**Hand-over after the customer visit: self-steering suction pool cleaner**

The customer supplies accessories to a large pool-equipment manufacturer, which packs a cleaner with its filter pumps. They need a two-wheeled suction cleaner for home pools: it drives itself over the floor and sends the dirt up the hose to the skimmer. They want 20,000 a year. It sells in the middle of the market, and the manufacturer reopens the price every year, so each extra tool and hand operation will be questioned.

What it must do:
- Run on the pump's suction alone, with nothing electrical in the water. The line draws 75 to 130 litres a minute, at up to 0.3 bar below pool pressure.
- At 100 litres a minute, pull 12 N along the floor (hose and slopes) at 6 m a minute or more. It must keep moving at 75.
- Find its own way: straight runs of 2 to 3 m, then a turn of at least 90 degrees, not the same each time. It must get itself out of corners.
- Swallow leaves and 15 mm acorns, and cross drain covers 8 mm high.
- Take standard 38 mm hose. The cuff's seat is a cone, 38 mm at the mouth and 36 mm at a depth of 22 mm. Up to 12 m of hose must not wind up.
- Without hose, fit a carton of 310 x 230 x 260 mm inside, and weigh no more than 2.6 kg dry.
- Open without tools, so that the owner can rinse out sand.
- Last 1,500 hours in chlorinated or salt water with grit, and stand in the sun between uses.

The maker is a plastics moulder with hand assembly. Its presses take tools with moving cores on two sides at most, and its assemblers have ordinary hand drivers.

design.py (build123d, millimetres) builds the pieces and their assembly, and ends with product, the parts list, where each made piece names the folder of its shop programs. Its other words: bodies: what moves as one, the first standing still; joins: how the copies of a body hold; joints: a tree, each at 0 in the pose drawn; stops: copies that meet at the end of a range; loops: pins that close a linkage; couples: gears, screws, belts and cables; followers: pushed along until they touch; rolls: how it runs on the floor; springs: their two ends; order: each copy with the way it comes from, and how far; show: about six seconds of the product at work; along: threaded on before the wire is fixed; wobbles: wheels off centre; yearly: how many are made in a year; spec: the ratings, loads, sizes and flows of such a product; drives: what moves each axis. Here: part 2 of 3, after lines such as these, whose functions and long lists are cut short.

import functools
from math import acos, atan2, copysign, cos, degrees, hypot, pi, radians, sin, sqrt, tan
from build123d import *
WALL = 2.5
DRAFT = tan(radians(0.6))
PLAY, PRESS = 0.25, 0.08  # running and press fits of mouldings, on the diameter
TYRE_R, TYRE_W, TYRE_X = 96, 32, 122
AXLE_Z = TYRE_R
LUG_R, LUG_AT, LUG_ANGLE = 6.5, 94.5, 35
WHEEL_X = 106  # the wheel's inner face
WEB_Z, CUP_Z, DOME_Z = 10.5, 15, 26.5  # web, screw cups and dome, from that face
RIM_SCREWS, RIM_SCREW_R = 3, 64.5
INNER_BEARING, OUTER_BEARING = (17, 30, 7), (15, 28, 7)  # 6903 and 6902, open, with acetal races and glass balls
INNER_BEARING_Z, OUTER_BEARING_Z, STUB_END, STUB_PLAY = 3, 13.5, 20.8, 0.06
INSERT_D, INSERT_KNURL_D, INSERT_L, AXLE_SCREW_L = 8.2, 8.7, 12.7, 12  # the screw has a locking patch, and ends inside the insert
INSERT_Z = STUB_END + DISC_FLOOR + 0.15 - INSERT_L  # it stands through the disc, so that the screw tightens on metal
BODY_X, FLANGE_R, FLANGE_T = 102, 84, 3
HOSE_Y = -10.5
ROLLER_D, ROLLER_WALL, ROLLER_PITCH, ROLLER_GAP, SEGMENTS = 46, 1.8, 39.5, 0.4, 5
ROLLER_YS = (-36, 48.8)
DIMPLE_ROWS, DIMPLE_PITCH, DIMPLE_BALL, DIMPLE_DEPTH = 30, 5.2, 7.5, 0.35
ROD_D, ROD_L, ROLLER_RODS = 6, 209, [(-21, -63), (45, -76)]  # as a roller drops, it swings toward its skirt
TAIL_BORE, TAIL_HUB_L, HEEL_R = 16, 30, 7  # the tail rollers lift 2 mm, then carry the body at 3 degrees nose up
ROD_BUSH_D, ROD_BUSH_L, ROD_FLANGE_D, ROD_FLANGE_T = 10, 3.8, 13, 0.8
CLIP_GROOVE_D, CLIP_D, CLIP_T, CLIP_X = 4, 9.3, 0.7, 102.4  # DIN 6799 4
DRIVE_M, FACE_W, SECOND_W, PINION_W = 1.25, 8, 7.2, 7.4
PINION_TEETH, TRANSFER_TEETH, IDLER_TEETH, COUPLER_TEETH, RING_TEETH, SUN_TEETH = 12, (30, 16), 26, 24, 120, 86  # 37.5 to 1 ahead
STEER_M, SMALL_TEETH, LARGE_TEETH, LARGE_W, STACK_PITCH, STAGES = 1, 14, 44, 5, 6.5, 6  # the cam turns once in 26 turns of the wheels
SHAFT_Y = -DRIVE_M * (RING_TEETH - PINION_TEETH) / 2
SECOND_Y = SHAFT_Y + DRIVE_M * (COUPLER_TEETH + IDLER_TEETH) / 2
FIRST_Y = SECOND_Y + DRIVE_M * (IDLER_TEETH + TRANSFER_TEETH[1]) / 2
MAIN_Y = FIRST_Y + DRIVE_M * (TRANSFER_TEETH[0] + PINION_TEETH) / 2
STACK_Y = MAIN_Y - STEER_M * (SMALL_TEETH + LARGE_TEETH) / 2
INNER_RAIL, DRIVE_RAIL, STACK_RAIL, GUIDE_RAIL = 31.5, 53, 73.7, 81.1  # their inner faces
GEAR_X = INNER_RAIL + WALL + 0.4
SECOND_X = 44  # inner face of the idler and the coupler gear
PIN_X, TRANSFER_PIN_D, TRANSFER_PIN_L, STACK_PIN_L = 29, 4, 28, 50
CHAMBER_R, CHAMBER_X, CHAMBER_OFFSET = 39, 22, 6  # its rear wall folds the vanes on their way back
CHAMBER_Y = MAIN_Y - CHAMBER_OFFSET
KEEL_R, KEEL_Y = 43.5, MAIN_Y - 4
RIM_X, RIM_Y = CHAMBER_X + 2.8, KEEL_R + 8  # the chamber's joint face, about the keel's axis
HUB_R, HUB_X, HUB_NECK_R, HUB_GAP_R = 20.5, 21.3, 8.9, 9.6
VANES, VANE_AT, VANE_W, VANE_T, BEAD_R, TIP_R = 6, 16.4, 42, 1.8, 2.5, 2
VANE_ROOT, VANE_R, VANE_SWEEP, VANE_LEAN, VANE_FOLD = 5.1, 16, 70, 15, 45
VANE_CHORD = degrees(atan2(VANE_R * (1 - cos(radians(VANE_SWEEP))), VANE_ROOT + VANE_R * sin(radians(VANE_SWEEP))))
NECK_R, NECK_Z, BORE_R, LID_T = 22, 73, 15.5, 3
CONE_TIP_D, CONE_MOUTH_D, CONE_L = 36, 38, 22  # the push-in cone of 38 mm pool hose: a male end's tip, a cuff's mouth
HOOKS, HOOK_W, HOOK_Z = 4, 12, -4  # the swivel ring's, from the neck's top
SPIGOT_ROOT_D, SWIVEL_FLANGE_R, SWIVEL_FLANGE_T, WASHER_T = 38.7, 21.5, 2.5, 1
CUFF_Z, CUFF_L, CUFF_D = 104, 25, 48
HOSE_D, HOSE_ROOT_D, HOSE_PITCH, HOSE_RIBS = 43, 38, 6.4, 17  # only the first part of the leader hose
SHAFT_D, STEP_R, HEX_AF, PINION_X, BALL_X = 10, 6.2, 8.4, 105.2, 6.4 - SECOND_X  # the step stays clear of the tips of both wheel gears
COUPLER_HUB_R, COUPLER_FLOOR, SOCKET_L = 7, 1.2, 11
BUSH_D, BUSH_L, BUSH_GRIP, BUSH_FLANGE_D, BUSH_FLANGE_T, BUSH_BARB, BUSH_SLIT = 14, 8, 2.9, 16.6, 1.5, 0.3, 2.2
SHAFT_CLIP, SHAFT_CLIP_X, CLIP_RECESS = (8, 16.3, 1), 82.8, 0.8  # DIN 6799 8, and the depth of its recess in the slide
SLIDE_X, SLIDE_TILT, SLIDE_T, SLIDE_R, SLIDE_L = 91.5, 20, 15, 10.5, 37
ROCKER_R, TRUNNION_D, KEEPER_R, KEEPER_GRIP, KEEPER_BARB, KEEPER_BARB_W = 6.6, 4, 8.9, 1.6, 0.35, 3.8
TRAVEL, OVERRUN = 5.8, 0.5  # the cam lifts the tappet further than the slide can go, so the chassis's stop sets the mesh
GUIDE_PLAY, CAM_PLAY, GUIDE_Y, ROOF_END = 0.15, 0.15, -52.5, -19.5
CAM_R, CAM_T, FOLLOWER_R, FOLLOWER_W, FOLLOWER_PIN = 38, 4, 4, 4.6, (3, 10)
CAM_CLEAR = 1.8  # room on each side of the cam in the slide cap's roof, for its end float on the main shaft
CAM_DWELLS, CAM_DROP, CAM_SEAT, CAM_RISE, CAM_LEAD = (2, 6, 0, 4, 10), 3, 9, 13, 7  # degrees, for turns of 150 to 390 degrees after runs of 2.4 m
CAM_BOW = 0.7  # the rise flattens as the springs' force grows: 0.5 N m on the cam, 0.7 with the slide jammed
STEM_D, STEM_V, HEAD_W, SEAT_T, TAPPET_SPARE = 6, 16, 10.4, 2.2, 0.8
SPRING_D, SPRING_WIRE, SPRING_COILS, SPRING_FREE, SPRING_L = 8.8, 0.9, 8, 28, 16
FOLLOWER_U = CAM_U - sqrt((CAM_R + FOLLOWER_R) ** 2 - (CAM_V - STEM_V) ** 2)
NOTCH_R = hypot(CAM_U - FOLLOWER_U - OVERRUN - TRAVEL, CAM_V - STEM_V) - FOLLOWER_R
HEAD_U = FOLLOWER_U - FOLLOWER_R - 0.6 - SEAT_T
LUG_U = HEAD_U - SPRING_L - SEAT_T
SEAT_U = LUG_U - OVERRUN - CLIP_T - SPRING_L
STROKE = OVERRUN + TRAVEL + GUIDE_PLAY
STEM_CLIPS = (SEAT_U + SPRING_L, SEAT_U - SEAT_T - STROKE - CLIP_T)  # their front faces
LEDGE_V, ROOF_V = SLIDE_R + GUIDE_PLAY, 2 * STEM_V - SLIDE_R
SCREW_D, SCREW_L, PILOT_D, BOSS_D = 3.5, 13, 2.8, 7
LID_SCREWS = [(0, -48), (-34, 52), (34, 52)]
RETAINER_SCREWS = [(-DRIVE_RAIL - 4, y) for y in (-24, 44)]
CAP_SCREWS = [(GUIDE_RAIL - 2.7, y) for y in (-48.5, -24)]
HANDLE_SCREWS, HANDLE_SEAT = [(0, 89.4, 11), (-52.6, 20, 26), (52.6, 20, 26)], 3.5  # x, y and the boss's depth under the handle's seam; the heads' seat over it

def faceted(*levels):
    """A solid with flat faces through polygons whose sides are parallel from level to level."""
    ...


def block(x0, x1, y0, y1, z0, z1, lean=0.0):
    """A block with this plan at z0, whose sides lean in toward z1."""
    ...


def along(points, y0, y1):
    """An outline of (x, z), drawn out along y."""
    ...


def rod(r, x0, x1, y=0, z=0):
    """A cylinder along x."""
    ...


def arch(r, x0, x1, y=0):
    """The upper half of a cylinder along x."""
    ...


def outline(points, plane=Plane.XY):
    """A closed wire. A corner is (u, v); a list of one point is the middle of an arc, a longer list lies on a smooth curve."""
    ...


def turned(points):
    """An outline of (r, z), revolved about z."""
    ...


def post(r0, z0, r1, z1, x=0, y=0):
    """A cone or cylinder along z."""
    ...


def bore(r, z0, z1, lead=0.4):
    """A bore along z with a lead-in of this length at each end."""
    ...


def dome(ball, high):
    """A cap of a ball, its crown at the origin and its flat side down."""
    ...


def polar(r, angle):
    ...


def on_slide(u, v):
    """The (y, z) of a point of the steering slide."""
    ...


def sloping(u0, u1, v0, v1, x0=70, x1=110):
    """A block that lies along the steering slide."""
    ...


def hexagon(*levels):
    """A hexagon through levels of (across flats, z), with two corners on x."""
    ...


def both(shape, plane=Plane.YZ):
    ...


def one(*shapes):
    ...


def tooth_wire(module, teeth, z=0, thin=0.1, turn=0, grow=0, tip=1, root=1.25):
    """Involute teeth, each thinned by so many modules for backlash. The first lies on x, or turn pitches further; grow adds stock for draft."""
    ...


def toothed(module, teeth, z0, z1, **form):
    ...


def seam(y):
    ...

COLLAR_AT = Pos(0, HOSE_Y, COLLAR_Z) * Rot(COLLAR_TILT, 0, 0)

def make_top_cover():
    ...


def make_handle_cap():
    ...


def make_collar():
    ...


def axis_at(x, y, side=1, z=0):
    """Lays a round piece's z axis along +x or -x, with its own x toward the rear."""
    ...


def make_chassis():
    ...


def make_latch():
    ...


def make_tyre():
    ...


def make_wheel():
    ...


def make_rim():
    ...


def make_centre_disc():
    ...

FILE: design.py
@functools.cache
def make_roller_segment():
    half, r = (ROLLER_PITCH - ROLLER_GAP) / 2, ROLLER_D / 2
    with BuildPart() as roller:
        add(turned([(r - ROLLER_WALL, 0), (r - ROLLER_WALL + 0.22, -half), (r - 0.3, -half), (r, 0.3 - half), (r, half - 0.3), (r - 0.3, half), (r - ROLLER_WALL + 0.22, half)]))
        # Staggered rows of dimples; the two rows on the mould's parting stay smooth
        ball = dome(DIMPLE_BALL, DIMPLE_DEPTH + 0.05).moved(Rot(0, -90, 0))
        rows = [row for row in range(DIMPLE_ROWS) if row % (DIMPLE_ROWS // 2)]
        add([ball.moved(Rot(0, 0, 360 * row / DIMPLE_ROWS) * Pos(r - DIMPLE_DEPTH, 0, (k + (row % 2 - 0.5) / 2) * DIMPLE_PITCH)) for row in rows for k in range(-3, 4)], mode=Mode.SUBTRACT, clean=False)
    return roller.part


def make_tail_roller():
    """The rear segments have a hub, so that they take the drive's reaction and the hose's drag"""
    r, hub, half, web = TAIL_BORE / 2, TAIL_BORE / 2 + ROLLER_WALL, TAIL_HUB_L / 2, 0.7
    side = [(r + 0.15, half - 0.5), (r + 0.6, half), (hub, half), (hub + 0.2, web + 0.6), (hub + 0.8, web), (ROLLER_D / 2 - 1, web)]
    with BuildPart() as roller:
        add(make_roller_segment())
        add(turned([(r, 0), *side, *((u, -v) for u, v in side[::-1])]), clean=False)
    return roller.part


def make_rod_bush():
    """Goes over the main shaft's left end, and locks it in the side wall's keyhole."""
    r, flange = (ROD_BUSH_D - 0.1) / 2, (ROD_FLANGE_D - 0.3) / 2
    with BuildPart() as bush:
        with BuildSketch(Plane.XZ):
            Polygon((0, 0), (flange, 0), (flange, ROD_FLANGE_T), (r, ROD_FLANGE_T), (r, ROD_BUSH_L - 0.8), (r - 0.5, ROD_BUSH_L), (0, ROD_BUSH_L), align=None)
        revolve(axis=Axis.Z)
        add(bore(ROD_D / 2 + 0.05, 0, ROD_BUSH_L, 0.3), mode=Mode.SUBTRACT)
    return bush.part


def make_rod():
    """Main shaft and roller axles alike, grooved for a clip at each end."""
    r, end, g0, g1 = ROD_D / 2, ROD_L / 2, CLIP_X, CLIP_X + CLIP_T + 0.1
    side = [(r, g0), (CLIP_GROOVE_D / 2, g0), (CLIP_GROOVE_D / 2, g1), (r, g1), (r, end - 0.4), (r - 0.4, end), (0, end)]
    with BuildPart() as shaft:
        with BuildSketch(Plane.XZ):
            Polygon(*[(u, -v) for u, v in side[::-1]], *side, align=None)
        revolve(axis=Axis.Z)
    return shaft.part


# ---------------------------------------------------------------- turbine and swivel
BORE = (ROD_D + PLAY) / 2
PIN_SEATS = [(-1, FIRST_Y, TRANSFER_PIN_D / 2), (-1, SECOND_Y, TRANSFER_PIN_D / 2), (1, STACK_Y, ROD_D / 2)]
PLUG_AF, PLUG_L, PLUG_FLANGE = 12, 6.5, 1.5
HUB_ENDS = (-DRIVE_RAIL + 0.3, GEAR_X + STACK_PITCH - 0.2 - FACE_W - PLUG_FLANGE)


@functools.cache
def make_turbine_hub():
    d, web = HUB_X * DRAFT, WALL / 2

    def mouth(z, g):
        """Each side of a groove's mouth stops the vane, open or folded."""
        (a, b), half = (VANE_LEAN, VANE_LEAN + VANE_FOLD), VANE_T / 2 + 0.02 + g
        lower, upper = polar(half, a - 90), polar(half, b + 90)
        ends = [(lower[0] + polar(9, a)[0], lower[1] + polar(9, a)[1]), (upper[0] + polar(9, b)[0], upper[1] + polar(9, b)[1])]
        return Wire.make_polygon([(VANE_AT + u, v, z) for u, v in (lower, *ends, upper)])

    with BuildPart() as drum:
        add(post(HUB_R, 0, HUB_R - 1.7 * d, HUB_X))
        for z, g in ((web, 0), (HUB_X, d)):
            with BuildSketch(Plane.XY.offset(z)) as coring:
                Circle(HUB_R - WALL + g)
                with PolarLocations(VANE_AT, VANES):
                    Circle(BEAD_R + 2.3 - g, mode=Mode.SUBTRACT)
                fillet(coring.vertices(), 1.2 + g)
        loft(ruled=True, mode=Mode.SUBTRACT)
        with PolarLocations(0, VANES):
            add(post(BEAD_R + PLAY / 2, 0, BEAD_R + PLAY / 2 + d, HUB_X, VANE_AT), mode=Mode.SUBTRACT)
            add(Solid.make_loft([mouth(0, 0), mouth(HUB_X, d)], ruled=True), mode=Mode.SUBTRACT)
    with BuildPart() as hub:
        add(both(drum.part.solids()[0], Plane.XY))
        # Hollow necks: one ends in the wheels' pinion, the other takes the steering pinion
        foot = 0.3 - GEAR_X
        add([post(HUB_NECK_R + 0.36, 0, HUB_NECK_R, end) for end in (foot, HUB_ENDS[1])])
        teeth = [tooth_wire(DRIVE_M, PINION_TEETH, foot - depth, thin=0.15, grow=-depth * DRAFT) for depth in (0, FACE_W)]
        add([Solid.make_loft(teeth, ruled=True), post(BORE + 2.5, foot, BORE + 2, HUB_ENDS[0])])
        add([bore(BORE, HUB_ENDS[0], foot + 2, 3), post(4.8, foot + 2, 5.85, HUB_ENDS[1] - PLUG_L)], mode=Mode.SUBTRACT)
        add(hexagon((PLUG_AF - 0.06, HUB_ENDS[1] - PLUG_L), (PLUG_AF - 0.06, HUB_ENDS[1] - 1.5), (PLUG_AF + 0.6, HUB_ENDS[1])), mode=Mode.SUBTRACT)
    return hub.part


def make_steering_pinion():
    with BuildPart() as pinion:
        add([hexagon((PLUG_AF - 0.8, 0.2 - PLUG_L), (PLUG_AF, 0.7 - PLUG_L), (PLUG_AF, 0)), post(HUB_NECK_R, 0, HUB_NECK_R, PLUG_FLANGE)])
        add(toothed(STEER_M, SMALL_TEETH, PLUG_FLANGE, PLUG_FLANGE + FACE_W))
        add(bore(BORE, -PLUG_L, PLUG_FLANGE + FACE_W), mode=Mode.SUBTRACT)
    return pinion.part


def vane_point(angle, offset=0):
    """A point beside the vane's middle line, so far along its arc; the chord lies on x."""
    u, v = VANE_ROOT + (VANE_R - offset) * sin(radians(angle)), VANE_R - (VANE_R - offset) * cos(radians(angle))
    return polar(hypot(u, v), degrees(atan2(v, u)) - VANE_CHORD)


def vane_fold(k):
    """How far the chamber's wall folds vane k, as the hub stands."""
    turn, chord = 360 * k / VANES, hypot(*vane_point(VANE_SWEEP))
    for tenths in range(10 * VANE_FOLD):
        (u, v), (du, dv) = polar(VANE_AT, turn), polar(chord, turn + VANE_LEAN + VANE_CHORD + tenths / 10)
        if hypot(u + du + CHAMBER_OFFSET, v + dv) + TIP_R < CHAMBER_R:
            return tenths / 10


def make_vane():
    t = VANE_T / 2
    with BuildPart() as vane:
        with BuildSketch():
            add(Face(outline([polar(t, -90 - VANE_CHORD), vane_point(0, -t), [vane_point(VANE_SWEEP / 2, -t)], vane_point(VANE_SWEEP, -t), vane_point(VANE_SWEEP, t), [vane_point(VANE_SWEEP / 2, t)], vane_point(0, t), polar(t, 90 - VANE_CHORD)])))
            Circle(BEAD_R)
            with Locations(vane_point(VANE_SWEEP)):
                Circle(TIP_R)
        extrude(amount=VANE_W / 2, both=True)
    return vane.part


def lid_room(wall):
    """The upper half of the chamber with its outlet, a wall inside the turbine cover's skin."""
    r, x = CHAMBER_R + WALL - wall, CHAMBER_X + WALL - wall
    drum = rod(r, -30, 30, CHAMBER_Y) & block(-x, x, -60, 80, -0.4 * wall, 60, DRAFT)
    neck = post(NECK_R - wall + 1.3, -0.4 * wall, NECK_R - wall, NECK_Z - wall, 0, HOSE_Y)
    return one(drum.solids()[0], neck)


def lid_notches():
    pins = [rod(r, s * (PIN_X - 0.2), s * 40, y) for s, y, r in PIN_SEATS]
    return [one(arch(HUB_GAP_R, -40, 40, MAIN_Y), block(-40, 40, MAIN_Y - HUB_GAP_R, MAIN_Y + HUB_GAP_R, 0, -4, -DRAFT)), *pins]


@functools.cache
def make_turbine_cover():
    x = INNER_RAIL + WALL
    with BuildPart() as lid:
        with BuildSketch():
            with Locations((0, 6.5)):
                RectangleRounded(2 * x, 119, 4)
            with Locations(LID_SCREWS[1:]):
                Circle(5)
        extrude(amount=LID_T)
        add(lid_room(0))
        # Arches over the hub and over the inner ends of the gear pins
        add([arch(HUB_GAP_R + WALL, -x, x, MAIN_Y), *(arch(r + 2.3, s * (PIN_X - 2.5), s * x, y) for s, y, r in PIN_SEATS)])
        # A lip fits round the chamber's rim
        add(block(-RIM_X - 1.8, RIM_X + 1.8, KEEL_Y - RIM_Y - 1.8, KEEL_Y + RIM_Y + 1.8, 0, -WALL, DRAFT).cut(
            block(-RIM_X - 0.2, RIM_X + 0.2, KEEL_Y - RIM_Y - 0.2, KEEL_Y + RIM_Y + 0.2, 0, -WALL, -0.1)))
        # Bead for the swivel's ring
        add(Pos(0, HOSE_Y) * turned([(NECK_R - 1, NECK_Z + HOOK_Z + 0.1), (NECK_R + 0.55, NECK_Z + HOOK_Z + 0.1), (NECK_R + 0.55, NECK_Z - 2.5), (NECK_R - 0.1, NECK_Z), (NECK_R - 1, NECK_Z)]))
        add([lid_room(WALL), post(BORE_R, NECK_Z - 5, BORE_R, NECK_Z, 0, HOSE_Y), *lid_notches()], mode=Mode.SUBTRACT)
        add([post(1.9, -1, 1.9, LID_T, *at) for at in LID_SCREWS], mode=Mode.SUBTRACT)
    return lid.part


def make_thrust_washer():
    with BuildPart() as washer:
        with BuildSketch():
            Circle(SWIVEL_FLANGE_R + 0.3)
            Circle(BORE_R, mode=Mode.SUBTRACT)
        extrude(amount=WASHER_T)
    return washer.part


def make_swivel():
    """The spigot for the cuff of 38 mm pool hose: a cone from 36 to 38 mm, which goes on growing under the cuff's mouth."""
    mouth, tip = CUFF_Z - NECK_Z - WASHER_T, (CONE_TIP_D + PRESS) / 2
    with BuildPart() as swivel:
        with BuildSketch(Plane.XZ):
            Polygon((BORE_R + 0.9, 0), (SWIVEL_FLANGE_R, 0), (SWIVEL_FLANGE_R, SWIVEL_FLANGE_T), (SPIGOT_ROOT_D / 2, SWIVEL_FLANGE_T), ((CONE_MOUTH_D + PRESS) / 2, mouth), (tip, mouth + CONE_L), (tip - 0.6, mouth + CONE_L + 0.8), (BORE_R, mouth + CONE_L + 0.8), align=None)
        revolve(axis=Axis.Z)
    return swivel.part


RING_LIP = WASHER_T + SWIVEL_FLANGE_T + 0.3


def ring_windows():
    """Steel reaches through each window to form the square ledge of the hook below it."""
    window = block(0, 2 * NECK_R, -HOOK_W / 2 - 0.3, HOOK_W / 2 + 0.3, HOOK_Z, RING_LIP + 3, -DRAFT).cut(post(NECK_R - 0.3, HOOK_Z, NECK_R - 0.45, RING_LIP + 3))
    return [Rot(0, 0, 360 * k / HOOKS) * window for k in range(HOOKS)]


def make_swivel_ring():
    r, eye, foot = NECK_R, SPIGOT_ROOT_D / 2 + 0.15, HOOK_Z - 3
    with BuildPart() as ring:
        with BuildSketch(Plane.XZ):
            Polygon((r + 0.7, foot), (r + 2.5, foot), (r + 2.3, RING_LIP + 1.2), (r + 1.5, RING_LIP + 2), (eye, RING_LIP + 2), (eye, RING_LIP), (r - 0.1, RING_LIP), (r, 0), (r + 0.62, -2.4), align=None)
        revolve(axis=Axis.Z)
        # Hooks with a lead-in snap under the neck's bead
        hook = turned([(r + 0.1, HOOK_Z), (r + 0.1, HOOK_Z - 0.6), (r + 0.8, foot + 0.2), (r + 1.5, foot + 0.2), (r + 1.5, HOOK_Z)]) & block(0, 2 * r, -HOOK_W / 2, HOOK_W / 2, foot, 0)
        with PolarLocations(0, HOOKS):
            add(hook)
        add(ring_windows(), mode=Mode.SUBTRACT)
    return ring.part


def make_hose():
    crest, root, cuff = HOSE_D / 2, HOSE_ROOT_D / 2, CUFF_D / 2
    seat = [(CONE_TIP_D / 2, CONE_L), (CONE_MOUTH_D / 2, 0)]
    outside, inside = [], []
    for k in range(HOSE_RIBS):
        z = CUFF_L + k * HOSE_PITCH
        outside += [(root, z + 1.4), [(crest, z + 3.9)], (root, z + HOSE_PITCH)]
        inside += [(root - 1, z + 2.3), [(crest - 1, z + 3.9)], (root - 1, z + HOSE_PITCH - 0.9)]
    with BuildPart() as hose:
        with BuildSketch(Plane.XZ):
            add(Face(outline([(cuff - 2.2, 0), [(cuff - 0.7, 7)], (cuff, 14), (cuff, CUFF_L - 1.5), [(cuff - 0.45, CUFF_L - 0.45)], (cuff - 1.5, CUFF_L), (root, CUFF_L), *outside,
                              (root, outside[-1][1] + 1), (root - 1, outside[-1][1] + 1), *inside[::-1], *seat])))
        revolve(axis=Axis.Z)
    return hose.part


# ---------------------------------------------------------------- drive
TRANSFER_L, TRANSFER_FACE, PIN_BORE = DRIVE_RAIL - GEAR_X - 0.4, 0.6, (TRANSFER_PIN_D + PLAY) / 2
IDLER_FACE = SECOND_X - GEAR_X


def hollow(inner, outer, face, floor):
    """A ring cored from a gear's face down to its web."""
    return turned([(inner, face), (outer, face), (outer - 0.1, floor), (inner + 0.1, floor)])


def rim_under(teeth):
    return DRIVE_M * (teeth / 2 - 1.25) - 2.2


def make_transfer_gear():
    """The turbine drives its wheel, and its pinion drives the idler."""
    (large, small), step, hub = TRANSFER_TEETH, TRANSFER_FACE + FACE_W, PIN_BORE + 2
    with BuildPart() as gear:
        add([toothed(DRIVE_M, large, TRANSFER_FACE, step, thin=0.15, turn=0.5), toothed(DRIVE_M, small, step, step + FACE_W, turn=0.5)])
        add(hollow(hub, rim_under(large), 0, step - 2.4), mode=Mode.SUBTRACT)
        add(hollow(hub, rim_under(small), step + FACE_W, step), mode=Mode.SUBTRACT)
        add([post(hub, 0, hub, TRANSFER_FACE), post(hub, step + FACE_W, hub, TRANSFER_L)])
        add(bore(PIN_BORE, 0, TRANSFER_L, 1), mode=Mode.SUBTRACT)
    return gear.part


def make_idler_gear():
    """Its long hub passes the transfer gear's wheel."""
    hub, top = PIN_BORE + 2, IDLER_FACE + SECOND_W
    with BuildPart() as gear:
        add(toothed(DRIVE_M, IDLER_TEETH, IDLER_FACE, top))
        add(hollow(hub, rim_under(IDLER_TEETH), top, IDLER_FACE + 2.4), mode=Mode.SUBTRACT)
        add([post(hub, 0, hub + 0.15, IDLER_FACE), post(hub, top, hub, TRANSFER_L)])
        add(bore(PIN_BORE, 0, TRANSFER_L, 1), mode=Mode.SUBTRACT)
    return gear.part


def make_coupler_gear():
    with BuildPart() as gear:
        add(toothed(DRIVE_M, COUPLER_TEETH, 0, SECOND_W, turn=0.5))
        add(hollow(COUPLER_HUB_R + 0.2, rim_under(COUPLER_TEETH), SECOND_W, 2.4), mode=Mode.SUBTRACT)
        add(post(COUPLER_HUB_R + 0.2, 0, COUPLER_HUB_R, -SOCKET_L))
        # A tight socket for the short shaft, a loose one for the long shaft's ball end
        add(hexagon((HEX_AF - 0.06, COUPLER_FLOOR), (HEX_AF - 0.06, SECOND_W - 0.4), (HEX_AF + 0.6, SECOND_W)), mode=Mode.SUBTRACT)
        add(hexagon((HEX_AF + 0.2, -COUPLER_FLOOR), (HEX_AF + 0.4, 0.6 - SOCKET_L), (HEX_AF + 1.4, -SOCKET_L)), mode=Mode.SUBTRACT)
    return gear.part


def pinion_end(foot, step):
    """What both half-shafts share: pinion, a step that bears on the bush, and a round shank down to foot."""
    r = SHAFT_D / 2
    shank = turned([(0, 0), (STEP_R, 0), (STEP_R, -step), (r, -step), (r, foot + 0.5), (r - 0.6, foot), (0, foot)])
    return [Solid.make_loft([tooth_wire(DRIVE_M, PINION_TEETH), tooth_wire(DRIVE_M, PINION_TEETH, PINION_W, grow=-PINION_W * DRAFT)], ruled=True), shank]


def lattice(start, cells, pitch):
    """Diamonds and triangles cored through a shank, from start inward."""
    pockets, w, gap = [], SHAFT_D / 2 - 1.7, 1.9
    shapes = [[(0, -pitch / 2 + gap), (w - 0.9, 0), (0, pitch / 2 - gap), (0.9 - w, 0)]]
    corners = [[(s * 0.95, -pitch / 2), (s * w, -2 * gap + 1.1), (s * w, 2 * gap - 1.1 - pitch)] for s in (-1, 1)]
    for k in range(cells):
        for shape in shapes + corners * (k < cells - 1):
            cu, cv = (sum(p[i] for p in shape) / len(shape) for i in (0, 1))
            pockets.append(faceted(*([(cu + (u - cu) * f, y, start - (k + 0.5) * pitch + cv + (v - cv) * f) for u, v in shape] for y, f in ((-7, 1.09), (0, 1), (7, 1.09)))))
    return pockets


SHORT_END = SECOND_X + COUPLER_FLOOR - PINION_X
BALL_Z = BALL_X - PINION_X
LONG_END = BALL_Z - 4.4
SHORT_CORES = [(2.7, PINION_W, 2.2, -32), (2.1, SHORT_END, 1.8, -34.5)]
LONG_CORES = [(2.6, PINION_W, 2.2, -24), (1.9, LONG_END, 1.7, -130.5)]


def make_short_shaft():
    shoulder = SECOND_X + SECOND_W - PINION_X
    with BuildPart() as shaft:
        add(pinion_end(shoulder, PINION_X - BODY_X - BUSH_FLANGE_T - 0.2))
        add(hexagon((HEX_AF, shoulder + 1), (HEX_AF, SHORT_END + 0.5), (HEX_AF - 0.8, SHORT_END)))
        add([post(*core) for core in SHORT_CORES], mode=Mode.SUBTRACT)
    return shaft.part


def make_long_shaft():
    with BuildPart() as shaft:
        # The step bears on one end of the rocking bush, and a clip on the other
        add(pinion_end(BALL_Z + 8, PINION_X - SLIDE_X - SLIDE_T / 2 - 0.2))
        add(Pos(0, 0, SHAFT_CLIP_X - PINION_X) * make_ring(SHAFT_CLIP[0], SHAFT_D + 1, SHAFT_CLIP[2] + 0.1), mode=Mode.SUBTRACT)
        # The crowned hexagon rocks in the coupler
        add(hexagon((HEX_AF - 1.4, BALL_Z + 9), (HEX_AF - 1.2, BALL_Z + 5), (HEX_AF, BALL_Z + 1), (HEX_AF, BALL_Z - 1), (HEX_AF - 1.2, LONG_END)))
        add([post(*core) for core in LONG_CORES], mode=Mode.SUBTRACT)
        add(lattice(-24.5, 6, 17.6), mode=Mode.SUBTRACT)
    return shaft.part


def bush_slit():
    return faceted(*([(-w, y, -BUSH_FLANGE_T - 1), (w, y, -BUSH_FLANGE_T - 1), (w, y, BUSH_L), (-w, y, BUSH_L)] for y, w in ((4, BUSH_SLIT / 2), (60, BUSH_SLIT / 2 + 3))))


def make_shaft_bush():
    """Slit from end to end: it closes to let its barb through the hole, and the shaft then keeps it open."""
    r, eye = BUSH_D / 2, (SHAFT_D + PLAY) / 2
    with BuildPart() as bush:
        with BuildSketch(Plane.XZ):
            Polygon((eye + 0.3, -BUSH_FLANGE_T), (BUSH_FLANGE_D / 2, -BUSH_FLANGE_T), (BUSH_FLANGE_D / 2, 0), (r, 0), (r, BUSH_GRIP), (r + BUSH_BARB, BUSH_GRIP), (r + BUSH_BARB, BUSH_GRIP + 0.4), (r - 0.3, BUSH_L - BUSH_FLANGE_T), (eye + 0.3, BUSH_L - BUSH_FLANGE_T), (eye, 3), (eye, 0.3 - BUSH_FLANGE_T), align=None)
        revolve(axis=Axis.Z)
        add(bush_slit(), mode=Mode.SUBTRACT)
    return bush.part


def retainer_notches():
    x = -DRIVE_RAIL + 1
    return [rod(ROD_D / 2 + 0.05, x, -70, MAIN_Y), *(rod(TRANSFER_PIN_D / 2, x, -PIN_X - TRANSFER_PIN_L - 0.2, y) for y in (FIRST_Y, SECOND_Y))]


def make_shaft_retainer():
    """Holds down the main shaft and the outer ends of the transfer pins."""
    x, out = -DRIVE_RAIL, -DRIVE_RAIL - 8.5
    with BuildPart() as retainer:
        with BuildSketch():
            with Locations(((x + out) / 2, 1)):
                RectangleRounded(x - out, 96, 1.5)
        extrude(amount=LID_T)
        add(block(x - 3.25, x - 5.25, FIRST_Y - 10, RETAINER_SCREWS[1][1] - 6, 0, 10, DRAFT))
        for y, d in ((SECOND_Y, TRANSFER_PIN_D), (FIRST_Y, TRANSFER_PIN_D), (MAIN_Y, ROD_D)):
            add(arch(d / 2 + 2.4, out - 1, x + 1, y) & block(out, x, -90, 40, 0, 12, DRAFT))
        add([*retainer_notches(), *(post(1.9, 0, 1.9, LID_T, *at) for at in RETAINER_SCREWS)], mode=Mode.SUBTRACT)
    return retainer.part


# ---------------------------------------------------------------- steering
REDUCTION_L = 2 * STACK_PITCH - 0.2


def make_reduction_gear():
    rim = STEER_M * (LARGE_TEETH / 2 - 1.25) - 2.4
    with BuildPart() as gear:
        add(toothed(STEER_M, LARGE_TEETH, 0, LARGE_W, turn=0.5))
        add(toothed(STEER_M, SMALL_TEETH, LARGE_W, REDUCTION_L))
        add(turned([(BORE + 2.2, 0), (rim, 0), (rim - 0.1, LARGE_W - 2.2), (BORE + 2.3, LARGE_W - 2.2)]), mode=Mode.SUBTRACT)
        add(bore(BORE, 0, REDUCTION_L), mode=Mode.SUBTRACT)
    return gear.part


CAM_SOCKET = GEAR_X + (STAGES - 1) * STACK_PITCH + REDUCTION_L - SLIDE_X
CAM_ENDS = (CAM_SOCKET - 6.4, BODY_X - ROD_BUSH_L - 0.3 - SLIDE_X)


def make_cam():
    """Each notch drops the tappet and lifts it again; its dwell sets how far the cleaner turns."""
    notch = CAM_DROP + CAM_SEAT + CAM_RISE
    land = (360 - sum(CAM_DWELLS)) / len(CAM_DWELLS) - notch
    points, at, low, t = [], 180 + CAM_LEAD - degrees(atan2(on_slide(FOLLOWER_U, STEM_V)[1], CAM_R + FOLLOWER_R)), NOTCH_R, CAM_T / 2
    for dwell in CAM_DWELLS:
        floor, foot = at + CAM_DROP, at + CAM_DROP + CAM_SEAT + dwell
        points += [polar(CAM_R, at), polar(low, floor), [polar(low, (floor + foot) / 2)], polar(low, foot), [polar((low + CAM_R) / 2 + CAM_BOW, foot + CAM_RISE / 2)], polar(CAM_R, foot + CAM_RISE), [polar(CAM_R, foot + CAM_RISE + land / 2)]]
        at += notch + dwell + land
    with BuildPart() as cam:
        with BuildSketch():
            add(Face(outline(points)))
        extrude(amount=t, both=True)
        for s in (-1, 1):
            add(post(low - 3, s * t, low - 3.2, s * 1.2), mode=Mode.SUBTRACT)
        add([post(10.2, CAM_ENDS[0], 10.5, 0), post(BORE + 2.5, 0, BORE + 2.3, CAM_ENDS[1])])
        # The last reduction gear's pinion plugs in here
        add(toothed(STEER_M, SMALL_TEETH, CAM_ENDS[0], CAM_SOCKET, thin=-0.05, tip=1.15, root=1.1), mode=Mode.SUBTRACT)
        add(post(5.8, CAM_SOCKET, 5.6, -1.5), mode=Mode.SUBTRACT)
        add(bore((ROD_D + CAM_PLAY) / 2, -1.5, CAM_ENDS[1]), mode=Mode.SUBTRACT)
    return cam.part


def on_stem(points):
    """An outline of (r, u), revolved about the tappet's stem."""
    return Pos(0, STEM_V) * Rot(0, 90, 0) * turned(points)


def lug_hole():
    """The stem's hole in the relief spring's seat, with a lead-in behind."""
    r, u = STEM_D / 2 + 0.15, LUG_U
    return on_stem([(0, u - 1), (r, u - 1), (r, u + SEAT_T - 0.3), (r + 0.3, u + SEAT_T), (r + 0.3, u + SEAT_T + 1), (0, u + SEAT_T + 1)])


def fork_gap():
    w, root = FOLLOWER_W / 2 + 0.2, HEAD_U + SEAT_T
    return along([(root, -w), (root + 50, -w - 2), (root + 50, w + 2), (root, w)], 0, 2 * STEM_V)


def make_tappet():
    """Carries the cam's follower. One spring presses it on the cam; the other pushes the slide ahead of it, and gives way if the teeth meet tip on tip or grit jams them."""
    r, neck, end = STEM_D / 2, CLIP_GROOVE_D / 2, STEM_CLIPS[1] - 1.6

    def head(z, g):
        high = STEM_V - LEDGE_V - g
        upper = [(HEAD_U + g, high), (FOLLOWER_U - 1, high), (FOLLOWER_U + 2.2 - g, 2.4 - g)]
        return outline([*((u, STEM_V - v) for u, v in upper), [(FOLLOWER_U + 3.2 - g, STEM_V)], *((u, STEM_V + v) for u, v in upper[::-1])], Plane.XY.offset(z))

    grooves = [point for u in STEM_CLIPS[::-1] for point in ((r, u), (neck, u), (neck, u + CLIP_T + 0.05), (r, u + CLIP_T + 0.05))]
    with BuildPart() as tappet:
        add(Solid.make_loft([head(-HEAD_W / 2, HEAD_W / 2 * DRAFT), head(0, 0), head(HEAD_W / 2, HEAD_W / 2 * DRAFT)], ruled=True))
        add(on_stem([(0, end), (r - 0.5, end), (r, end + 0.5), *grooves, (r, HEAD_U + 1), (0, HEAD_U + 1)]))
        # Flutes core the stem to an even wall
        for u0, u1 in ((STEM_CLIPS[1] + 2.5, STEM_CLIPS[0] - 1.8), (STEM_CLIPS[0] + 2.5, HEAD_U - 1)):
            add(both(block(u0, u1, STEM_V - 0.9, STEM_V + 0.9, 0.9, r + 1, -3 * DRAFT), Plane.XY), mode=Mode.SUBTRACT)
        add([fork_gap(), Pos(FOLLOWER_U, STEM_V) * bore(FOLLOWER_PIN[0] / 2 - 0.03, -HEAD_W / 2, HEAD_W / 2, 0.3)], mode=Mode.SUBTRACT)
    return tappet.part


TRUNNION_SEAT = TRUNNION_D / 2 + 0.1


def trunnion_seats():
    r, reach = TRUNNION_SEAT, KEEPER_R - 0.4
    return Solid.extrude(Face(outline([(-r, 0), [(0, -r)], (r, 0), (r, r), (-r, r)], Plane.XZ.offset(-reach))), (0, -2 * reach, 0))


def keeper_windows():
    """Cored from the slide's other face; their ends catch the keeper's barbs."""
    w = KEEPER_BARB_W / 2 + 0.4
    return both(block(ROCKER_R - 1.5, KEEPER_R + KEEPER_BARB + 0.15, -w, w, -SLIDE_T / 2, TRUNNION_SEAT + KEEPER_GRIP + 0.2, DRAFT))


def make_slide():
    """Its origin lies on the long shaft's axis, its x is u and its y is v."""
    t, d, ear = SLIDE_T / 2, SLIDE_T / 2 * DRAFT, HEAD_W / 2

    def side(z, g):
        """Its nose ends in an upright flat, which meets the forward stop."""
        r = SLIDE_R - g
        flat = [polar(hypot(r, drop), 180 + SLIDE_TILT + degrees(atan2(drop, r))) for drop in (3, 0)]
        return outline([(-3.5, -r), (SLIDE_L - 0.8, -r), (SLIDE_L - g, 0.8 - SLIDE_R), (SLIDE_L - g, r), (0, r), [polar(r, 145)], *flat[::-1]], Plane.XY.offset(z))

    def pocket(z, g):
        top, ring, corner = SLIDE_R - 2.2 + g, KEEPER_R + 1.7 - g, polar(KEEPER_R + 1.7 - g, 44)
        upper = [corner, (corner[0] + 0.3, top), (SLIDE_L - 2.2 + g, top)]
        return outline([*((u, -v) for u, v in upper), *upper[::-1], [(ring, 0)]], Plane.XY.offset(z))

    with BuildPart() as slide:
        add(Solid.make_loft([side(-t, d), side(0, 0), side(t, d)], ruled=True))
        add(both(Solid.make_loft([pocket(1.2, 0), pocket(t, d)], ruled=True), Plane.XY), mode=Mode.SUBTRACT)
        add(both(post(ROCKER_R + 0.2, 0, ROCKER_R + 0.6, t), Plane.XY), mode=Mode.SUBTRACT)
        # Seats for the rocking bush's trunnions, and for the ring that keeps them in
        add([trunnion_seats(), post(KEEPER_R, TRUNNION_SEAT, KEEPER_R, t), *keeper_windows()], mode=Mode.SUBTRACT)
        # The long shaft's clip bears on the bush alone, and dips into this recess as they rock
        add(post(KEEPER_R, -t, KEEPER_R, CLIP_RECESS - t), mode=Mode.SUBTRACT)
        # The tappet's stem runs through this lug, which seats the relief spring
        lug = outline([(SLIDE_R - 1, -ear), (STEM_V, -ear), [(STEM_V + ear, 0)], (STEM_V, ear), (SLIDE_R - 1, ear)], Plane.YZ.offset(LUG_U))
        add(Solid.extrude(Face(lug), (SEAT_T, 0, 0)) & one(*both(block(LUG_U, LUG_U + SEAT_T, 0, 30, 0, t, DRAFT), Plane.XY)))
        add(lug_hole(), mode=Mode.SUBTRACT)
    return slide.part


def make_rocking_bush():
    t, r, eye = SLIDE_T / 2, ROCKER_R, (SHAFT_D + PLAY) / 2
    with BuildPart() as bush:
        add(turned([(eye + 0.3, -t), (r - 0.1, -t), (r, 0), (r - 0.1, t), (eye + 0.3, t), (eye + 0.07, t - 0.5), (eye, 0), (eye + 0.07, 0.5 - t)]))
        trunnion = turned([(0, r - 1), (TRUNNION_D / 2, r - 1), (TRUNNION_D / 2, KEEPER_R - 0.7), (TRUNNION_D / 2 - 0.2, KEEPER_R - 0.5), (0, KEEPER_R - 0.5)])
        add([Rot(90 * s, 0, 0) * trunnion for s in (-1, 1)])
    return bush.part


def make_bush_keeper():
    r, tip, high = KEEPER_R - 0.1, KEEPER_R + KEEPER_BARB, SLIDE_T / 2 - TRUNNION_SEAT
    with BuildPart() as keeper:
        with BuildSketch(Plane.XZ):
            Polygon((ROCKER_R + 0.55, 0), (r - 0.3, 0), (r, 0.5), (r, high), (ROCKER_R + 0.5, high), align=None)
        revolve(axis=Axis.Z)
        # Two barbs; the ring goes oval to let them in
        add(both(along([(r - 0.9, 0), (r - 0.6, 0), (tip, KEEPER_GRIP - 0.3), (tip, KEEPER_GRIP), (r - 0.9, KEEPER_GRIP)], -KEEPER_BARB_W / 2, KEEPER_BARB_W / 2)))
    return keeper.part


def make_follower():
    with BuildPart() as roller:
        Cylinder(FOLLOWER_R, FOLLOWER_W)
        chamfer(roller.edges().filter_by(GeomType.CIRCLE), 0.4)
        Cylinder((FOLLOWER_PIN[0] + CAM_PLAY) / 2, FOLLOWER_W, mode=Mode.SUBTRACT)
    return roller.part


def tunnel(grow=0):
    """The springs' room under the slide cap's roof."""
    w = HEAD_W / 2 + 0.5 + grow
    return (sloping(SEAT_U - grow, 70, 0, ROOF_V + grow) & block(SLIDE_X - w, SLIDE_X + w, -90, 10, -10, 30, DRAFT)).solids()[0]


def cap_undersides():
    """The rooms under the slide cap: over the slide and round the gear pin."""
    return [sloping(-30, 70, -20, LEDGE_V, GUIDE_RAIL + WALL), rod(ROD_D / 2, STACK_RAIL - 2, PIN_X + STACK_PIN_L + 0.2, STACK_Y)]


def cap_hole():
    """The stem's hole in the return spring's seat. Its floor is level, so that a side core draws out of it to the front."""
    r, wires = STEM_D / 2 + 0.15, []
    for u, drop in ((SEAT_U + 0.1, 0.1), (SEAT_U - SEAT_T - 0.1, 1.1)):
        plane = Plane((SLIDE_X, *on_slide(u, STEM_V)), x_dir=(1, 0, 0), z_dir=(0, *polar(1, 180 - SLIDE_TILT)))
        wires.append(outline([(r, 0), [(0, r)], (-r, 0), (-r, -drop), [(0, -r - drop)], (r, -drop)], plane))
    return Solid.make_loft(wires, ruled=True)

def make_slide_cap():
    """Guides the slide from above, houses the tappet, seats its return spring and holds down the reduction gears' pin."""
    x, t, w = GUIDE_RAIL + WALL, SLIDE_T / 2 - 0.1, HEAD_W / 2
    with BuildPart() as cap:
        add([block(STACK_RAIL, x, GUIDE_Y, STACK_Y + 8, 0, LID_T), *(post(4, 0, 4, LID_T, *at) for at in CAP_SCREWS)])
        # The housing, on a web with two gussets
        add(sloping(SEAT_U - SEAT_T, 70, LEDGE_V, ROOF_V + SEAT_T) & block(SLIDE_X - t, SLIDE_X + t, -90, ROOF_END, -10, 30, DRAFT))
        add(sloping(0, 70, -20, ROOF_V + 1) & block(x - 1.6, SLIDE_X - w, GUIDE_Y, ROOF_END - 1, 0, 30, DRAFT))
        for y in (-42, -31):
            add(along([(STACK_RAIL + 0.5, 1), (x - 0.5, 1), (x - 0.5, 10), (STACK_RAIL + 0.5, LID_T)], y - 1, y + 1) & block(70, 90, y - 1, y + 1, 0, 12, DRAFT))
        add(arch(ROD_D / 2 + 2.4, STACK_RAIL - 1, 90, STACK_Y) & block(STACK_RAIL, PIN_X + STACK_PIN_L + WALL, -30, 10, 0, 8, DRAFT))
        add([tunnel(), *cap_undersides(), cap_hole(), *(post(1.9, 0, 1.9, LID_T, *at) for at in CAP_SCREWS)], mode=Mode.SUBTRACT)
        # The roof is notched for the cam; a ledge in each of its corners stops the tappet's head
        add(block(SLIDE_X - CAM_T / 2 - CAM_CLEAR, SLIDE_X + CAM_T / 2 + CAM_CLEAR, MAIN_Y - CAM_R - 1.5, 0, 0, 20, -DRAFT), mode=Mode.SUBTRACT)
        add([sloping(SEAT_U - 1, HEAD_U - TAPPET_SPARE, ROOF_V - 1.3, ROOF_V + 1, SLIDE_X + s * (w - 1.3), SLIDE_X + s * (w + 1)) for s in (-1, 1)])
    return cap.part


def make_spring():
    with BuildPart() as spring:
        with BuildSketch():
            Circle(SPRING_D / 2)
            Circle(SPRING_D / 2 - SPRING_WIRE, mode=Mode.SUBTRACT)
        extrude(amount=SPRING_L)
    return spring.part


# ---------------------------------------------------------------- standard parts
def make_tapping_screw():
    r = SCREW_D / 2
    with BuildPart() as screw:
        add(turned([(0, -SCREW_L), (0.35, -SCREW_L), (r, 2.8 - SCREW_L), (r, 0), (3.3, 0), (3.3, 1.7), (2.25, 2.9), (0, 2.9)]))
        with BuildSketch(Plane.XY.offset(2.9)):
            Rectangle(3.6, 0.8)
            Rectangle(0.8, 3.6)
        extrude(amount=-1.6, mode=Mode.SUBTRACT)
    return screw.part


def make_axle_screw():
    with BuildPart() as screw:
        add(turned([(0, -AXLE_SCREW_L), (2.4, -AXLE_SCREW_L), (3, 0.6 - AXLE_SCREW_L), (3, 0), (5.25, 0), (5.25, 0.5), [(4.1, 2.15)], (2.4, 3.3), (0, 3.3)]))
        add(hexagon((4, 1.2), (4, 3.3)), mode=Mode.SUBTRACT)
    return screw.part


def make_ring(inside, outside, width):
    with BuildPart() as ring:
        with BuildSketch():
            Circle(outside / 2)
            Circle(inside / 2, mode=Mode.SUBTRACT)
        extrude(amount=width)
    return ring.part


def make_bearing_rings(inside, outside, width):
    split = inside + 0.32 * (outside - inside)
    return make_ring(inside, split, width), make_ring(split + 0.1, outside, width)


def make_dowel(d, length):
    with BuildPart() as dowel:
        Cylinder(d / 2, length, align=(Align.CENTER, Align.CENTER, Align.MIN))
        chamfer(dowel.edges().filter_by(GeomType.CIRCLE), d / 10)
    return dowel.part


def make_clip(groove, outside, thick):
    mouth = [(0, 0.42 * groove), (groove / 2, 0.42 * groove), (outside / 2 + 0.5, 0.7 * groove)]
    with BuildPart() as clip:
        with BuildSketch():
            Circle(outside / 2)
            Circle(groove / 2, mode=Mode.SUBTRACT)
            Polygon(*[(u, -v) for u, v in mouth], *mouth[::-1], align=None, mode=Mode.SUBTRACT)
        extrude(amount=thick)
    return clip.part


# ---------------------------------------------------------------- assembly
BODY = Pos(0, 0, AXLE_Z)
SIDES = (-1, 1)  # the right wheel, then the left one, which steers
ROLLER_XS = [(k - (SEGMENTS - 1) / 2) * ROLLER_PITCH for k in range(SEGMENTS)]
ROD_PLACES = [(MAIN_Y, 0), *ROLLER_RODS]


def at(x, y, side=1, z=0, turn=0):
    return BODY * axis_at(x, y, side, z) * Rot(0, 0, turn)


def on_wheel(side, z=0):
    return at(side * (WHEEL_X + z), 0, side)


def upright_at(x, y, z):
    return BODY * Pos(x, y, z)


SLIDE_AT = at(SLIDE_X, SHAFT_Y, turn=-SLIDE_TILT)


def stem_at(u):
    """Lays a round piece's z axis back along the tappet's stem, with its own x toward the slide."""
    return SLIDE_AT * Location(Plane((u, STEM_V, 0), x_dir=(0, -1, 0), z_dir=(1, 0, 0)))


if __name__ == "__main__":
    latch, wheel, rim, tyre, disc, roller, shaft, vane = make_latch(), make_wheel(), make_rim(), make_tyre(), make_centre_disc(), make_roller_segment(), make_rod(), make_vane()
    tail, reduction, bush, spring = make_tail_roller(), make_reduction_gear(), make_shaft_bush(), make_spring()
    screw, axle_screw, clip, insert, pin = make_tapping_screw(), make_axle_screw(), make_clip(CLIP_GROOVE_D, CLIP_D, CLIP_T), make_ring(6, INSERT_D, INSERT_L), make_dowel(TRANSFER_PIN_D, TRANSFER_PIN_L)
    large, small = make_bearing_rings(*INNER_BEARING), make_bearing_rings(*OUTER_BEARING)
    assembly = Compound(children=[
        BODY * make_chassis(),  # Chassis-1
        BODY * make_top_cover(),  # Top cover-1
        BODY * make_handle_cap(),  # Handle cap-1
        BODY * COLLAR_AT * make_collar(),  # Collar-1
        *[BODY * Rot(0, 0, turn) * latch for turn in (180, 0)],  # Latch
        *[on_wheel(side) * wheel for side in SIDES],  # Wheel
        *[on_wheel(side) * rim for side in SIDES],  # Rim
        *[at(side * TYRE_X, 0, side, turn=turn) * tyre for side, turn in zip(SIDES, (90 + LUG_ANGLE, -LUG_ANGLE))],  # Tyre
        *[on_wheel(side, STUB_END) * disc for side in SIDES],  # Centre disc
        *[on_wheel(side, INSERT_Z + INSERT_L) * axle_screw for side in SIDES],  # Axle screw
        *[on_wheel(side, INSERT_Z) * insert for side in SIDES],  # Insert
        *[on_wheel(side, INNER_BEARING_Z) * large[0] for side in SIDES],  # Large bearing inner ring
        *[on_wheel(side, INNER_BEARING_Z) * large[1] for side in SIDES],  # Large bearing outer ring
        *[on_wheel(side, OUTER_BEARING_Z) * small[0] for side in SIDES],  # Small bearing inner ring
        *[on_wheel(side, OUTER_BEARING_Z) * small[1] for side in SIDES],  # Small bearing outer ring
        *[on_wheel(side, CUP_Z - WALL) * Pos(*polar(RIM_SCREW_R, 360 * k / RIM_SCREWS)) * Rot(180, 0, 0) * screw for side in SIDES for k in range(RIM_SCREWS)],  # Screw
        *[upright_at(x, y, LID_T) * screw for x, y in LID_SCREWS + RETAINER_SCREWS + CAP_SCREWS],  # Screw
        *[upright_at(x, y, seam(y) + HANDLE_SEAT) * screw for x, y, _ in HANDLE_SCREWS],  # Screw
        *[at(x, ROLLER_YS[0], z=ROLLER_D / 2 - AXLE_Z, turn=60 + 24 * k) * roller for k, x in enumerate(ROLLER_XS)],  # Roller segment
        *[at(x, ROLLER_YS[1], z=ROLLER_D / 2 - AXLE_Z, turn=60 + 24 * k) * tail for k, x in enumerate(ROLLER_XS)],  # Tail roller
        *[at(0, y, z=z) * shaft for y, z in ROD_PLACES],  # Rod
        *[at(side * CLIP_X, y, side, z, (90 if z else -90) * side) * clip for y, z in ROD_PLACES for side in SIDES],  # Clip
        at(BODY_X, MAIN_Y, -1) * make_rod_bush(),  # Rod bush-1
        at(0, MAIN_Y) * make_turbine_hub(),  # Turbine hub-1
        at(HUB_ENDS[1], MAIN_Y) * make_steering_pinion(),  # Steering pinion-1
        *[at(0, MAIN_Y, turn=360 * k / VANES) * Pos(VANE_AT, 0) * Rot(0, 0, VANE_LEAN + VANE_CHORD + vane_fold(k)) * vane for k in range(VANES)],  # Vane
        BODY * make_turbine_cover(),  # Turbine cover-1
        upright_at(0, HOSE_Y, NECK_Z) * make_thrust_washer(),  # Thrust washer-1
        upright_at(0, HOSE_Y, NECK_Z + WASHER_T) * make_swivel(),  # Swivel-1
        upright_at(0, HOSE_Y, NECK_Z) * make_swivel_ring(),  # Swivel ring-1
        upright_at(0, HOSE_Y, CUFF_Z) * make_hose(),  # Hose-1
        at(-GEAR_X, FIRST_Y, -1) * make_transfer_gear(),  # Transfer gear-1
        at(-GEAR_X, SECOND_Y, -1) * make_idler_gear(),  # Idler gear-1
        *[at(-PIN_X, y, -1) * pin for y in (FIRST_Y, SECOND_Y)],  # Transfer pin
        at(-SECOND_X, SHAFT_Y, -1) * make_coupler_gear(),  # Coupler gear-1
        at(-PINION_X, SHAFT_Y, -1) * make_short_shaft(),  # Short shaft-1
        at(PINION_X, SHAFT_Y) * make_long_shaft(),  # Long shaft-1
        at(SHAFT_CLIP_X, SHAFT_Y, turn=-90) * make_clip(*SHAFT_CLIP),  # Shaft clip-1
        *[at(-x, SHAFT_Y, side, turn=-90) * bush for x, side in ((DRIVE_RAIL, -1), (BODY_X, 1))],  # Shaft bush
        BODY * make_shaft_retainer(),  # Shaft retainer-1
        *[at(GEAR_X + k * STACK_PITCH, (STACK_Y, MAIN_Y)[k % 2]) * reduction for k in range(STAGES)],  # Reduction gear
        at(PIN_X, STACK_Y) * make_dowel(ROD_D, STACK_PIN_L),  # Stack pin-1
        at(SLIDE_X, MAIN_Y) * make_cam(),  # Cam-1
        SLIDE_AT * make_slide(),  # Slide-1
        SLIDE_AT * make_rocking_bush(),  # Rocking bush-1
        SLIDE_AT * Pos(0, 0, TRUNNION_SEAT) * make_bush_keeper(),  # Bush keeper-1
        SLIDE_AT * make_tappet(),  # Tappet-1
        SLIDE_AT * Pos(FOLLOWER_U, STEM_V) * make_follower(),  # Follower-1
        SLIDE_AT * Pos(FOLLOWER_U, STEM_V, -FOLLOWER_PIN[1] / 2) * make_dowel(*FOLLOWER_PIN),  # Follower pin-1
        *[stem_at(u) * clip for u in STEM_CLIPS],  # Clip
        *[stem_at(u) * spring for u in (SEAT_U, LUG_U + SEAT_T)],  # Spring
        BODY * make_slide_cap(),  # Slide cap-1
    ])

# ---------------------------------------------------------------- product
TEAL, WHITE, IVORY, BLACK = "#0a9bb8 plastic", "#f2f2f5 plastic", "#efe9d8 plastic", "#202020 plastic"
ACETAL, STAINLESS = "acetal (POM)", "stainless steel 316"
MADE = {
    "Chassis": ("ASA", TEAL), "Top cover": ("ASA", WHITE), "Handle cap": ("ASA", WHITE), "Collar": ("ASA", TEAL), "Latch": (ACETAL, WHITE),
    "Wheel": (ACETAL, TEAL), "Rim": ("ASA", WHITE), "Tyre": ("TPU", TEAL), "Centre disc": (ACETAL, "#55504e plastic"), "Rod": (STAINLESS, "stainless steel"), "Rod bush": (ACETAL, WHITE),
    "Roller segment": (ACETAL, "#0aa9c6 plastic"), "Tail roller": (ACETAL, "#0aa9c6 plastic"),  # 1.4 times as dense as water, so they sink onto the floor
    "Turbine hub": (ACETAL, IVORY), "Steering pinion": (ACETAL, IVORY), "Vane": ("PP", IVORY), "Turbine cover": ("ASA", TEAL), "Thrust washer": ("PP", "#2050b0 plastic"), "Swivel": (ACETAL, WHITE), "Swivel ring": (ACETAL, BLACK),
    "Transfer gear": (ACETAL, WHITE), "Idler gear": (ACETAL, WHITE), "Coupler gear": (ACETAL, WHITE), "Short shaft": ("PBT-GF30", BLACK), "Long shaft": ("PBT-GF30", BLACK), "Shaft bush": (ACETAL, WHITE), "Shaft retainer": ("ASA", IVORY),
    "Reduction gear": (ACETAL, WHITE), "Cam": (ACETAL, WHITE), "Slide": (ACETAL, WHITE), "Rocking bush": (ACETAL, WHITE), "Bush keeper": (ACETAL, WHITE), "Tappet": (ACETAL, IVORY), "Follower": (ACETAL, IVORY), "Spring": (STAINLESS, "stainless steel"), "Slide cap": ("ASA", IVORY),
}
BOUGHT = {
    "Screw": f"TAPPING {SCREW_D}x{SCREW_L}", "Axle screw": f"ISO7380 M6x{AXLE_SCREW_L}", "Clip": f"DIN6799 {CLIP_GROOVE_D}", "Shaft clip": f"DIN6799 {SHAFT_CLIP[0]}",
    "Transfer pin": f"ISO2338 {TRANSFER_PIN_D}x{TRANSFER_PIN_L}", "Stack pin": f"ISO2338 {ROD_D}x{STACK_PIN_L}", "Follower pin": "ISO2338 {}x{}".format(*FOLLOWER_PIN),
}
BEARINGS = {"Large": ("6903", {"inner": 1.2, "outer": 3.3}), "Small": ("6902", {"inner": 1.1, "outer": 3})}  # size, and grams of each ring with its share of the balls
AHEAD, BACK = [1, 0, 0], [-1, 0, 0]  # axes about which the wheels turn ahead, and the other way
DRIVE_RATIO = TRANSFER_TEETH[0] / PINION_TEETH * COUPLER_TEETH / TRANSFER_TEETH[1] * RING_TEETH / PINION_TEETH
STEP_RATIO = SMALL_TEETH / LARGE_TEETH


def copies(name, *numbers):
    return [f"{name}-{n}" for n in numbers]


def hinge(name, on, x, y, axis, z=0, **more):
    return {"name": name, "type": "hinge", "on": on, "moves": name, "at": [x, y, AXLE_Z + z], "axis": axis, **more}


def wheel_copies(n):
    return [f"{name}-{n}" for name in ("Wheel", "Rim", "Tyre", "Large bearing outer ring", "Small bearing outer ring")] + copies("Screw", *range(3 * n - 2, 3 * n + 1))


def put(names, way=None, travel=0):
    return {"put": [names] if isinstance(names, str) else names, **({"from": way, "travel": travel} if way else {})}


def rolled_in(group, pitch_y):
    """A gear on its pin is rolled down its mate into the open seats."""
    return {"put": [group], "turn": {"at": [0, pitch_y, AXLE_Z], "axis": [1, 0, 0], "angle": 10}, "path": [[0, 3, 2], [0, 0, 45]]}


def wheel_steps(n, side):
    out, inward = [side, 0, 0], [-side, 0, 0]
    return [
        {"group": f"wheel {n}", "steps": [
            put(f"Rim-{n}"), put(f"Wheel-{n}", inward, 40), put(copies("Screw", *range(3 * n - 2, 3 * n + 1)), inward, 35), put(f"Tyre-{n}", out, 40),
            put([f"Large bearing inner ring-{n}", f"Large bearing outer ring-{n}"], inward, 20), put([f"Small bearing inner ring-{n}", f"Small bearing outer ring-{n}"], out, 25)]},
        put(f"@wheel {n}", out, 40), put(f"Centre disc-{n}", out, 20), put(f"Axle screw-{n}", out, 30)]


def running(turbine, swivel, seconds):
    rolled = turbine / DRIVE_RATIO * 2 * TYRE_R / ROLLER_D
    return {"move": {"turbine": turbine, "swivel": swivel, **{name: rolled for name in ROLLER_NAMES}}, "seconds": seconds, "steady": True}


def slide_point(u, v=STEM_V):
    y, z = on_slide(u, v)
    return [SLIDE_X, y, AXLE_Z + z]


UP, RIGHT, LEFT = [0, 0, 1], [-1, 0, 0], [1, 0, 0]
SLIDE_BACK, SLIDE_UP, SLIDE_FRONT = ([0, *polar(1, turn - SLIDE_TILT)] for turn in (0, 90, 180))
ROLLERS = [copy for name in ("Roller segment", "Tail roller") for copy in copies(name, *range(1, SEGMENTS + 1))]
VANE_NAMES = [f"vane {k + 1}" for k in range(VANES)]
ROLLER_NAMES = [f"{row} roller {k + 1}" for row in ("front", "rear") for k in range(SEGMENTS)]
STAGE_NAMES = [f"reduction {k + 1}" for k in range(STAGES - 1)] + ["cam"]

# There are no electrics. The supply is the filter pump's suction, 75 to 130 litres a minute: inlet, turbine chamber, turbine cover, swivel, hose.
# Stopping the pump stops the cleaner. The bypass valve that trims the flow sits in the skimmer, at the far end of the hose, and is left out with it.
product = {
    "name": "Two-wheeled suction pool cleaner",
    "yearly": 20000,
    "pieces": {
        **{name: {"folder": name.lower().replace(" ", "_"), "material": material, "finish": finish} for name, (material, finish) in MADE.items()},
        **{name: {"bought": size, "material": STAINLESS, "finish": "stainless steel"} for name, size in BOUGHT.items()},
        **{f"{name} bearing {ring} ring": {"bought": f"open ball bearing {size} with acetal races and glass balls", "material": ACETAL, "finish": WHITE, "grams": grams} for name, (size, rings) in BEARINGS.items() for ring, grams in rings.items()},
        "Insert": {"bought": f"stainless knurled insert M6 x {INSERT_L} for moulding in", "material": STAINLESS, "finish": "stainless steel", "grams": 2.7, "threads": [{"male": False, "d": 6, "pitch": 1, "from": [0, 0, INSERT_L], "to": [0, 0, 0]}]},
        "Hose": {"bought": "corrugated pool cleaner hose 38 mm with cuff", "material": "LDPE", "finish": "#14d2c8 plastic", "grams": 35},
    },
    "bodies": {
        "chassis": ["Chassis-1"],
        "turbine": ["Turbine hub-1", "Steering pinion-1"],
        **{name: [f"Vane-{k + 1}"] for k, name in enumerate(VANE_NAMES)},
        "transfer": ["Transfer gear-1"],
        "idler": ["Idler gear-1"],
        "right shaft": ["Coupler gear-1", "Short shaft-1"],
        "left shaft": ["Long shaft-1", "Shaft clip-1"],
        "right wheel": wheel_copies(1),
        "left wheel": wheel_copies(2),
        **{name: [f"Reduction gear-{k + 1}"] + ["Cam-1"] * (name == "cam") for k, name in enumerate(STAGE_NAMES)},
        "tappet": ["Tappet-1", "Follower pin-1", "Clip-7", "Clip-8"],
        "steering": ["Slide-1", "Bush keeper-1"],
        "follower": ["Follower-1"],
        "rocking bush": ["Rocking bush-1"],
        "swivel": ["Swivel-1", "Hose-1"],
        **{name: [copy] for name, copy in zip(ROLLER_NAMES, ROLLERS)},
    },
    "joins": [
        ["Collar-1", "Top cover-1", "snap"], ["Swivel ring-1", "Turbine cover-1", "snap"], ["Hose-1", "Swivel-1", "press"],
        ["Steering pinion-1", "Turbine hub-1", "press"], ["Coupler gear-1", "Short shaft-1", "press"], ["Follower pin-1", "Tappet-1", "press"], ["Bush keeper-1", "Slide-1", "snap"], ["Shaft bush-1", "Chassis-1", "snap"], ["Shaft bush-2", "Chassis-1", "snap"],
        *[[f"Latch-{n}", shell, "snap"] for n in (1, 2) for shell in ("Top cover-1", "Chassis-1")],
        *[[f"Insert-{n}", "Chassis-1", "press"] for n in (1, 2)],  # moulded in: its knurls, which aren't drawn, lock it in the stub
        *[[f"Tyre-{n}", f"Rim-{n}", how] for n in (1, 2) for how in ("press", "snap")],  # its stretch carries the torque, and the bead holds it sideways
        # A light push fit; the wheel's shoulders, the stub's ribs and the centre disc trap both bearings
        *[[f"{size} bearing outer ring-{n}", f"Wheel-{n}", "press"] for n in (1, 2) for size in ("Large", "Small")],
    ],
    "joints": [
        hinge("turbine", "chassis", 0, MAIN_Y, BACK),
        *[hinge(name, "turbine", 0, MAIN_Y + polar(VANE_AT, 360 * k / VANES)[0], AHEAD, polar(VANE_AT, 360 * k / VANES)[1], range=[-vane_fold(k), VANE_FOLD - vane_fold(k)], holds_by="load") for k, name in enumerate(VANE_NAMES)],
        hinge("transfer", "chassis", -GEAR_X - TRANSFER_L / 2, FIRST_Y, AHEAD),
        hinge("idler", "chassis", -GEAR_X - TRANSFER_L / 2, SECOND_Y, BACK),
        hinge("right shaft", "chassis", -DRIVE_RAIL, SHAFT_Y, AHEAD),
        hinge("right wheel", "chassis", -TYRE_X, 0, AHEAD),
        *[hinge(name, "chassis", GEAR_X + (k + 1) * STACK_PITCH, (STACK_Y, MAIN_Y)[k % 2], (AHEAD, BACK)[k % 2]) for k, name in enumerate(STAGE_NAMES)],
        {"name": "tappet", "type": "slide", "on": "chassis", "moves": "tappet", "at": slide_point(HEAD_U), "axis": SLIDE_BACK, "range": [-TAPPET_SPARE, STROKE]},
        {"name": "steering", "type": "slide", "on": "chassis", "moves": "steering", "at": slide_point(0, 0), "axis": SLIDE_BACK, "range": [0, TRAVEL + GUIDE_PLAY]},
        {"name": "follower", "type": "hinge", "on": "tappet", "moves": "follower", "at": slide_point(FOLLOWER_U), "axis": AHEAD},
        hinge("rocking bush", "steering", SLIDE_X, SHAFT_Y, SLIDE_UP, range=[-0.2, 3]),
        hinge("left shaft", "rocking bush", SLIDE_X, SHAFT_Y, AHEAD),
        hinge("left wheel", "chassis", TYRE_X, 0, AHEAD),
        hinge("swivel", "chassis", 0, HOSE_Y, UP, NECK_Z + RING_LIP),
        # A roller hangs loose on its rod and also swings: a front one lifts 20 mm and drops 5, a rear one lifts 2 and drops 7
        *[hinge(name, "chassis", ROLLER_XS[k % SEGMENTS], ROLLER_YS[k // SEGMENTS], AHEAD, ROLLER_D / 2 - AXLE_Z, slack=True) for k, name in enumerate(ROLLER_NAMES)],
    ],
    "stops": [
        {"joint": "tappet", "at": -TAPPET_SPARE, "between": ["Tappet-1", "Slide cap-1"]}, {"joint": "tappet", "at": STROKE, "between": ["Clip-8", "Slide cap-1"]},
        {"joint": "steering", "at": 0, "between": ["Slide-1", "Chassis-1"]}, {"joint": "steering", "at": TRAVEL + GUIDE_PLAY, "between": ["Slide-1", "Chassis-1"]},
    ],
    # The long shaft's ball end stays on the coupler's axis, and may slide along it.
    "loops": [{"between": ["right shaft", "left shaft"], "type": "slot", "at": [BALL_X, SHAFT_Y, AXLE_Z], "axis": SLIDE_UP, "along": AHEAD}],
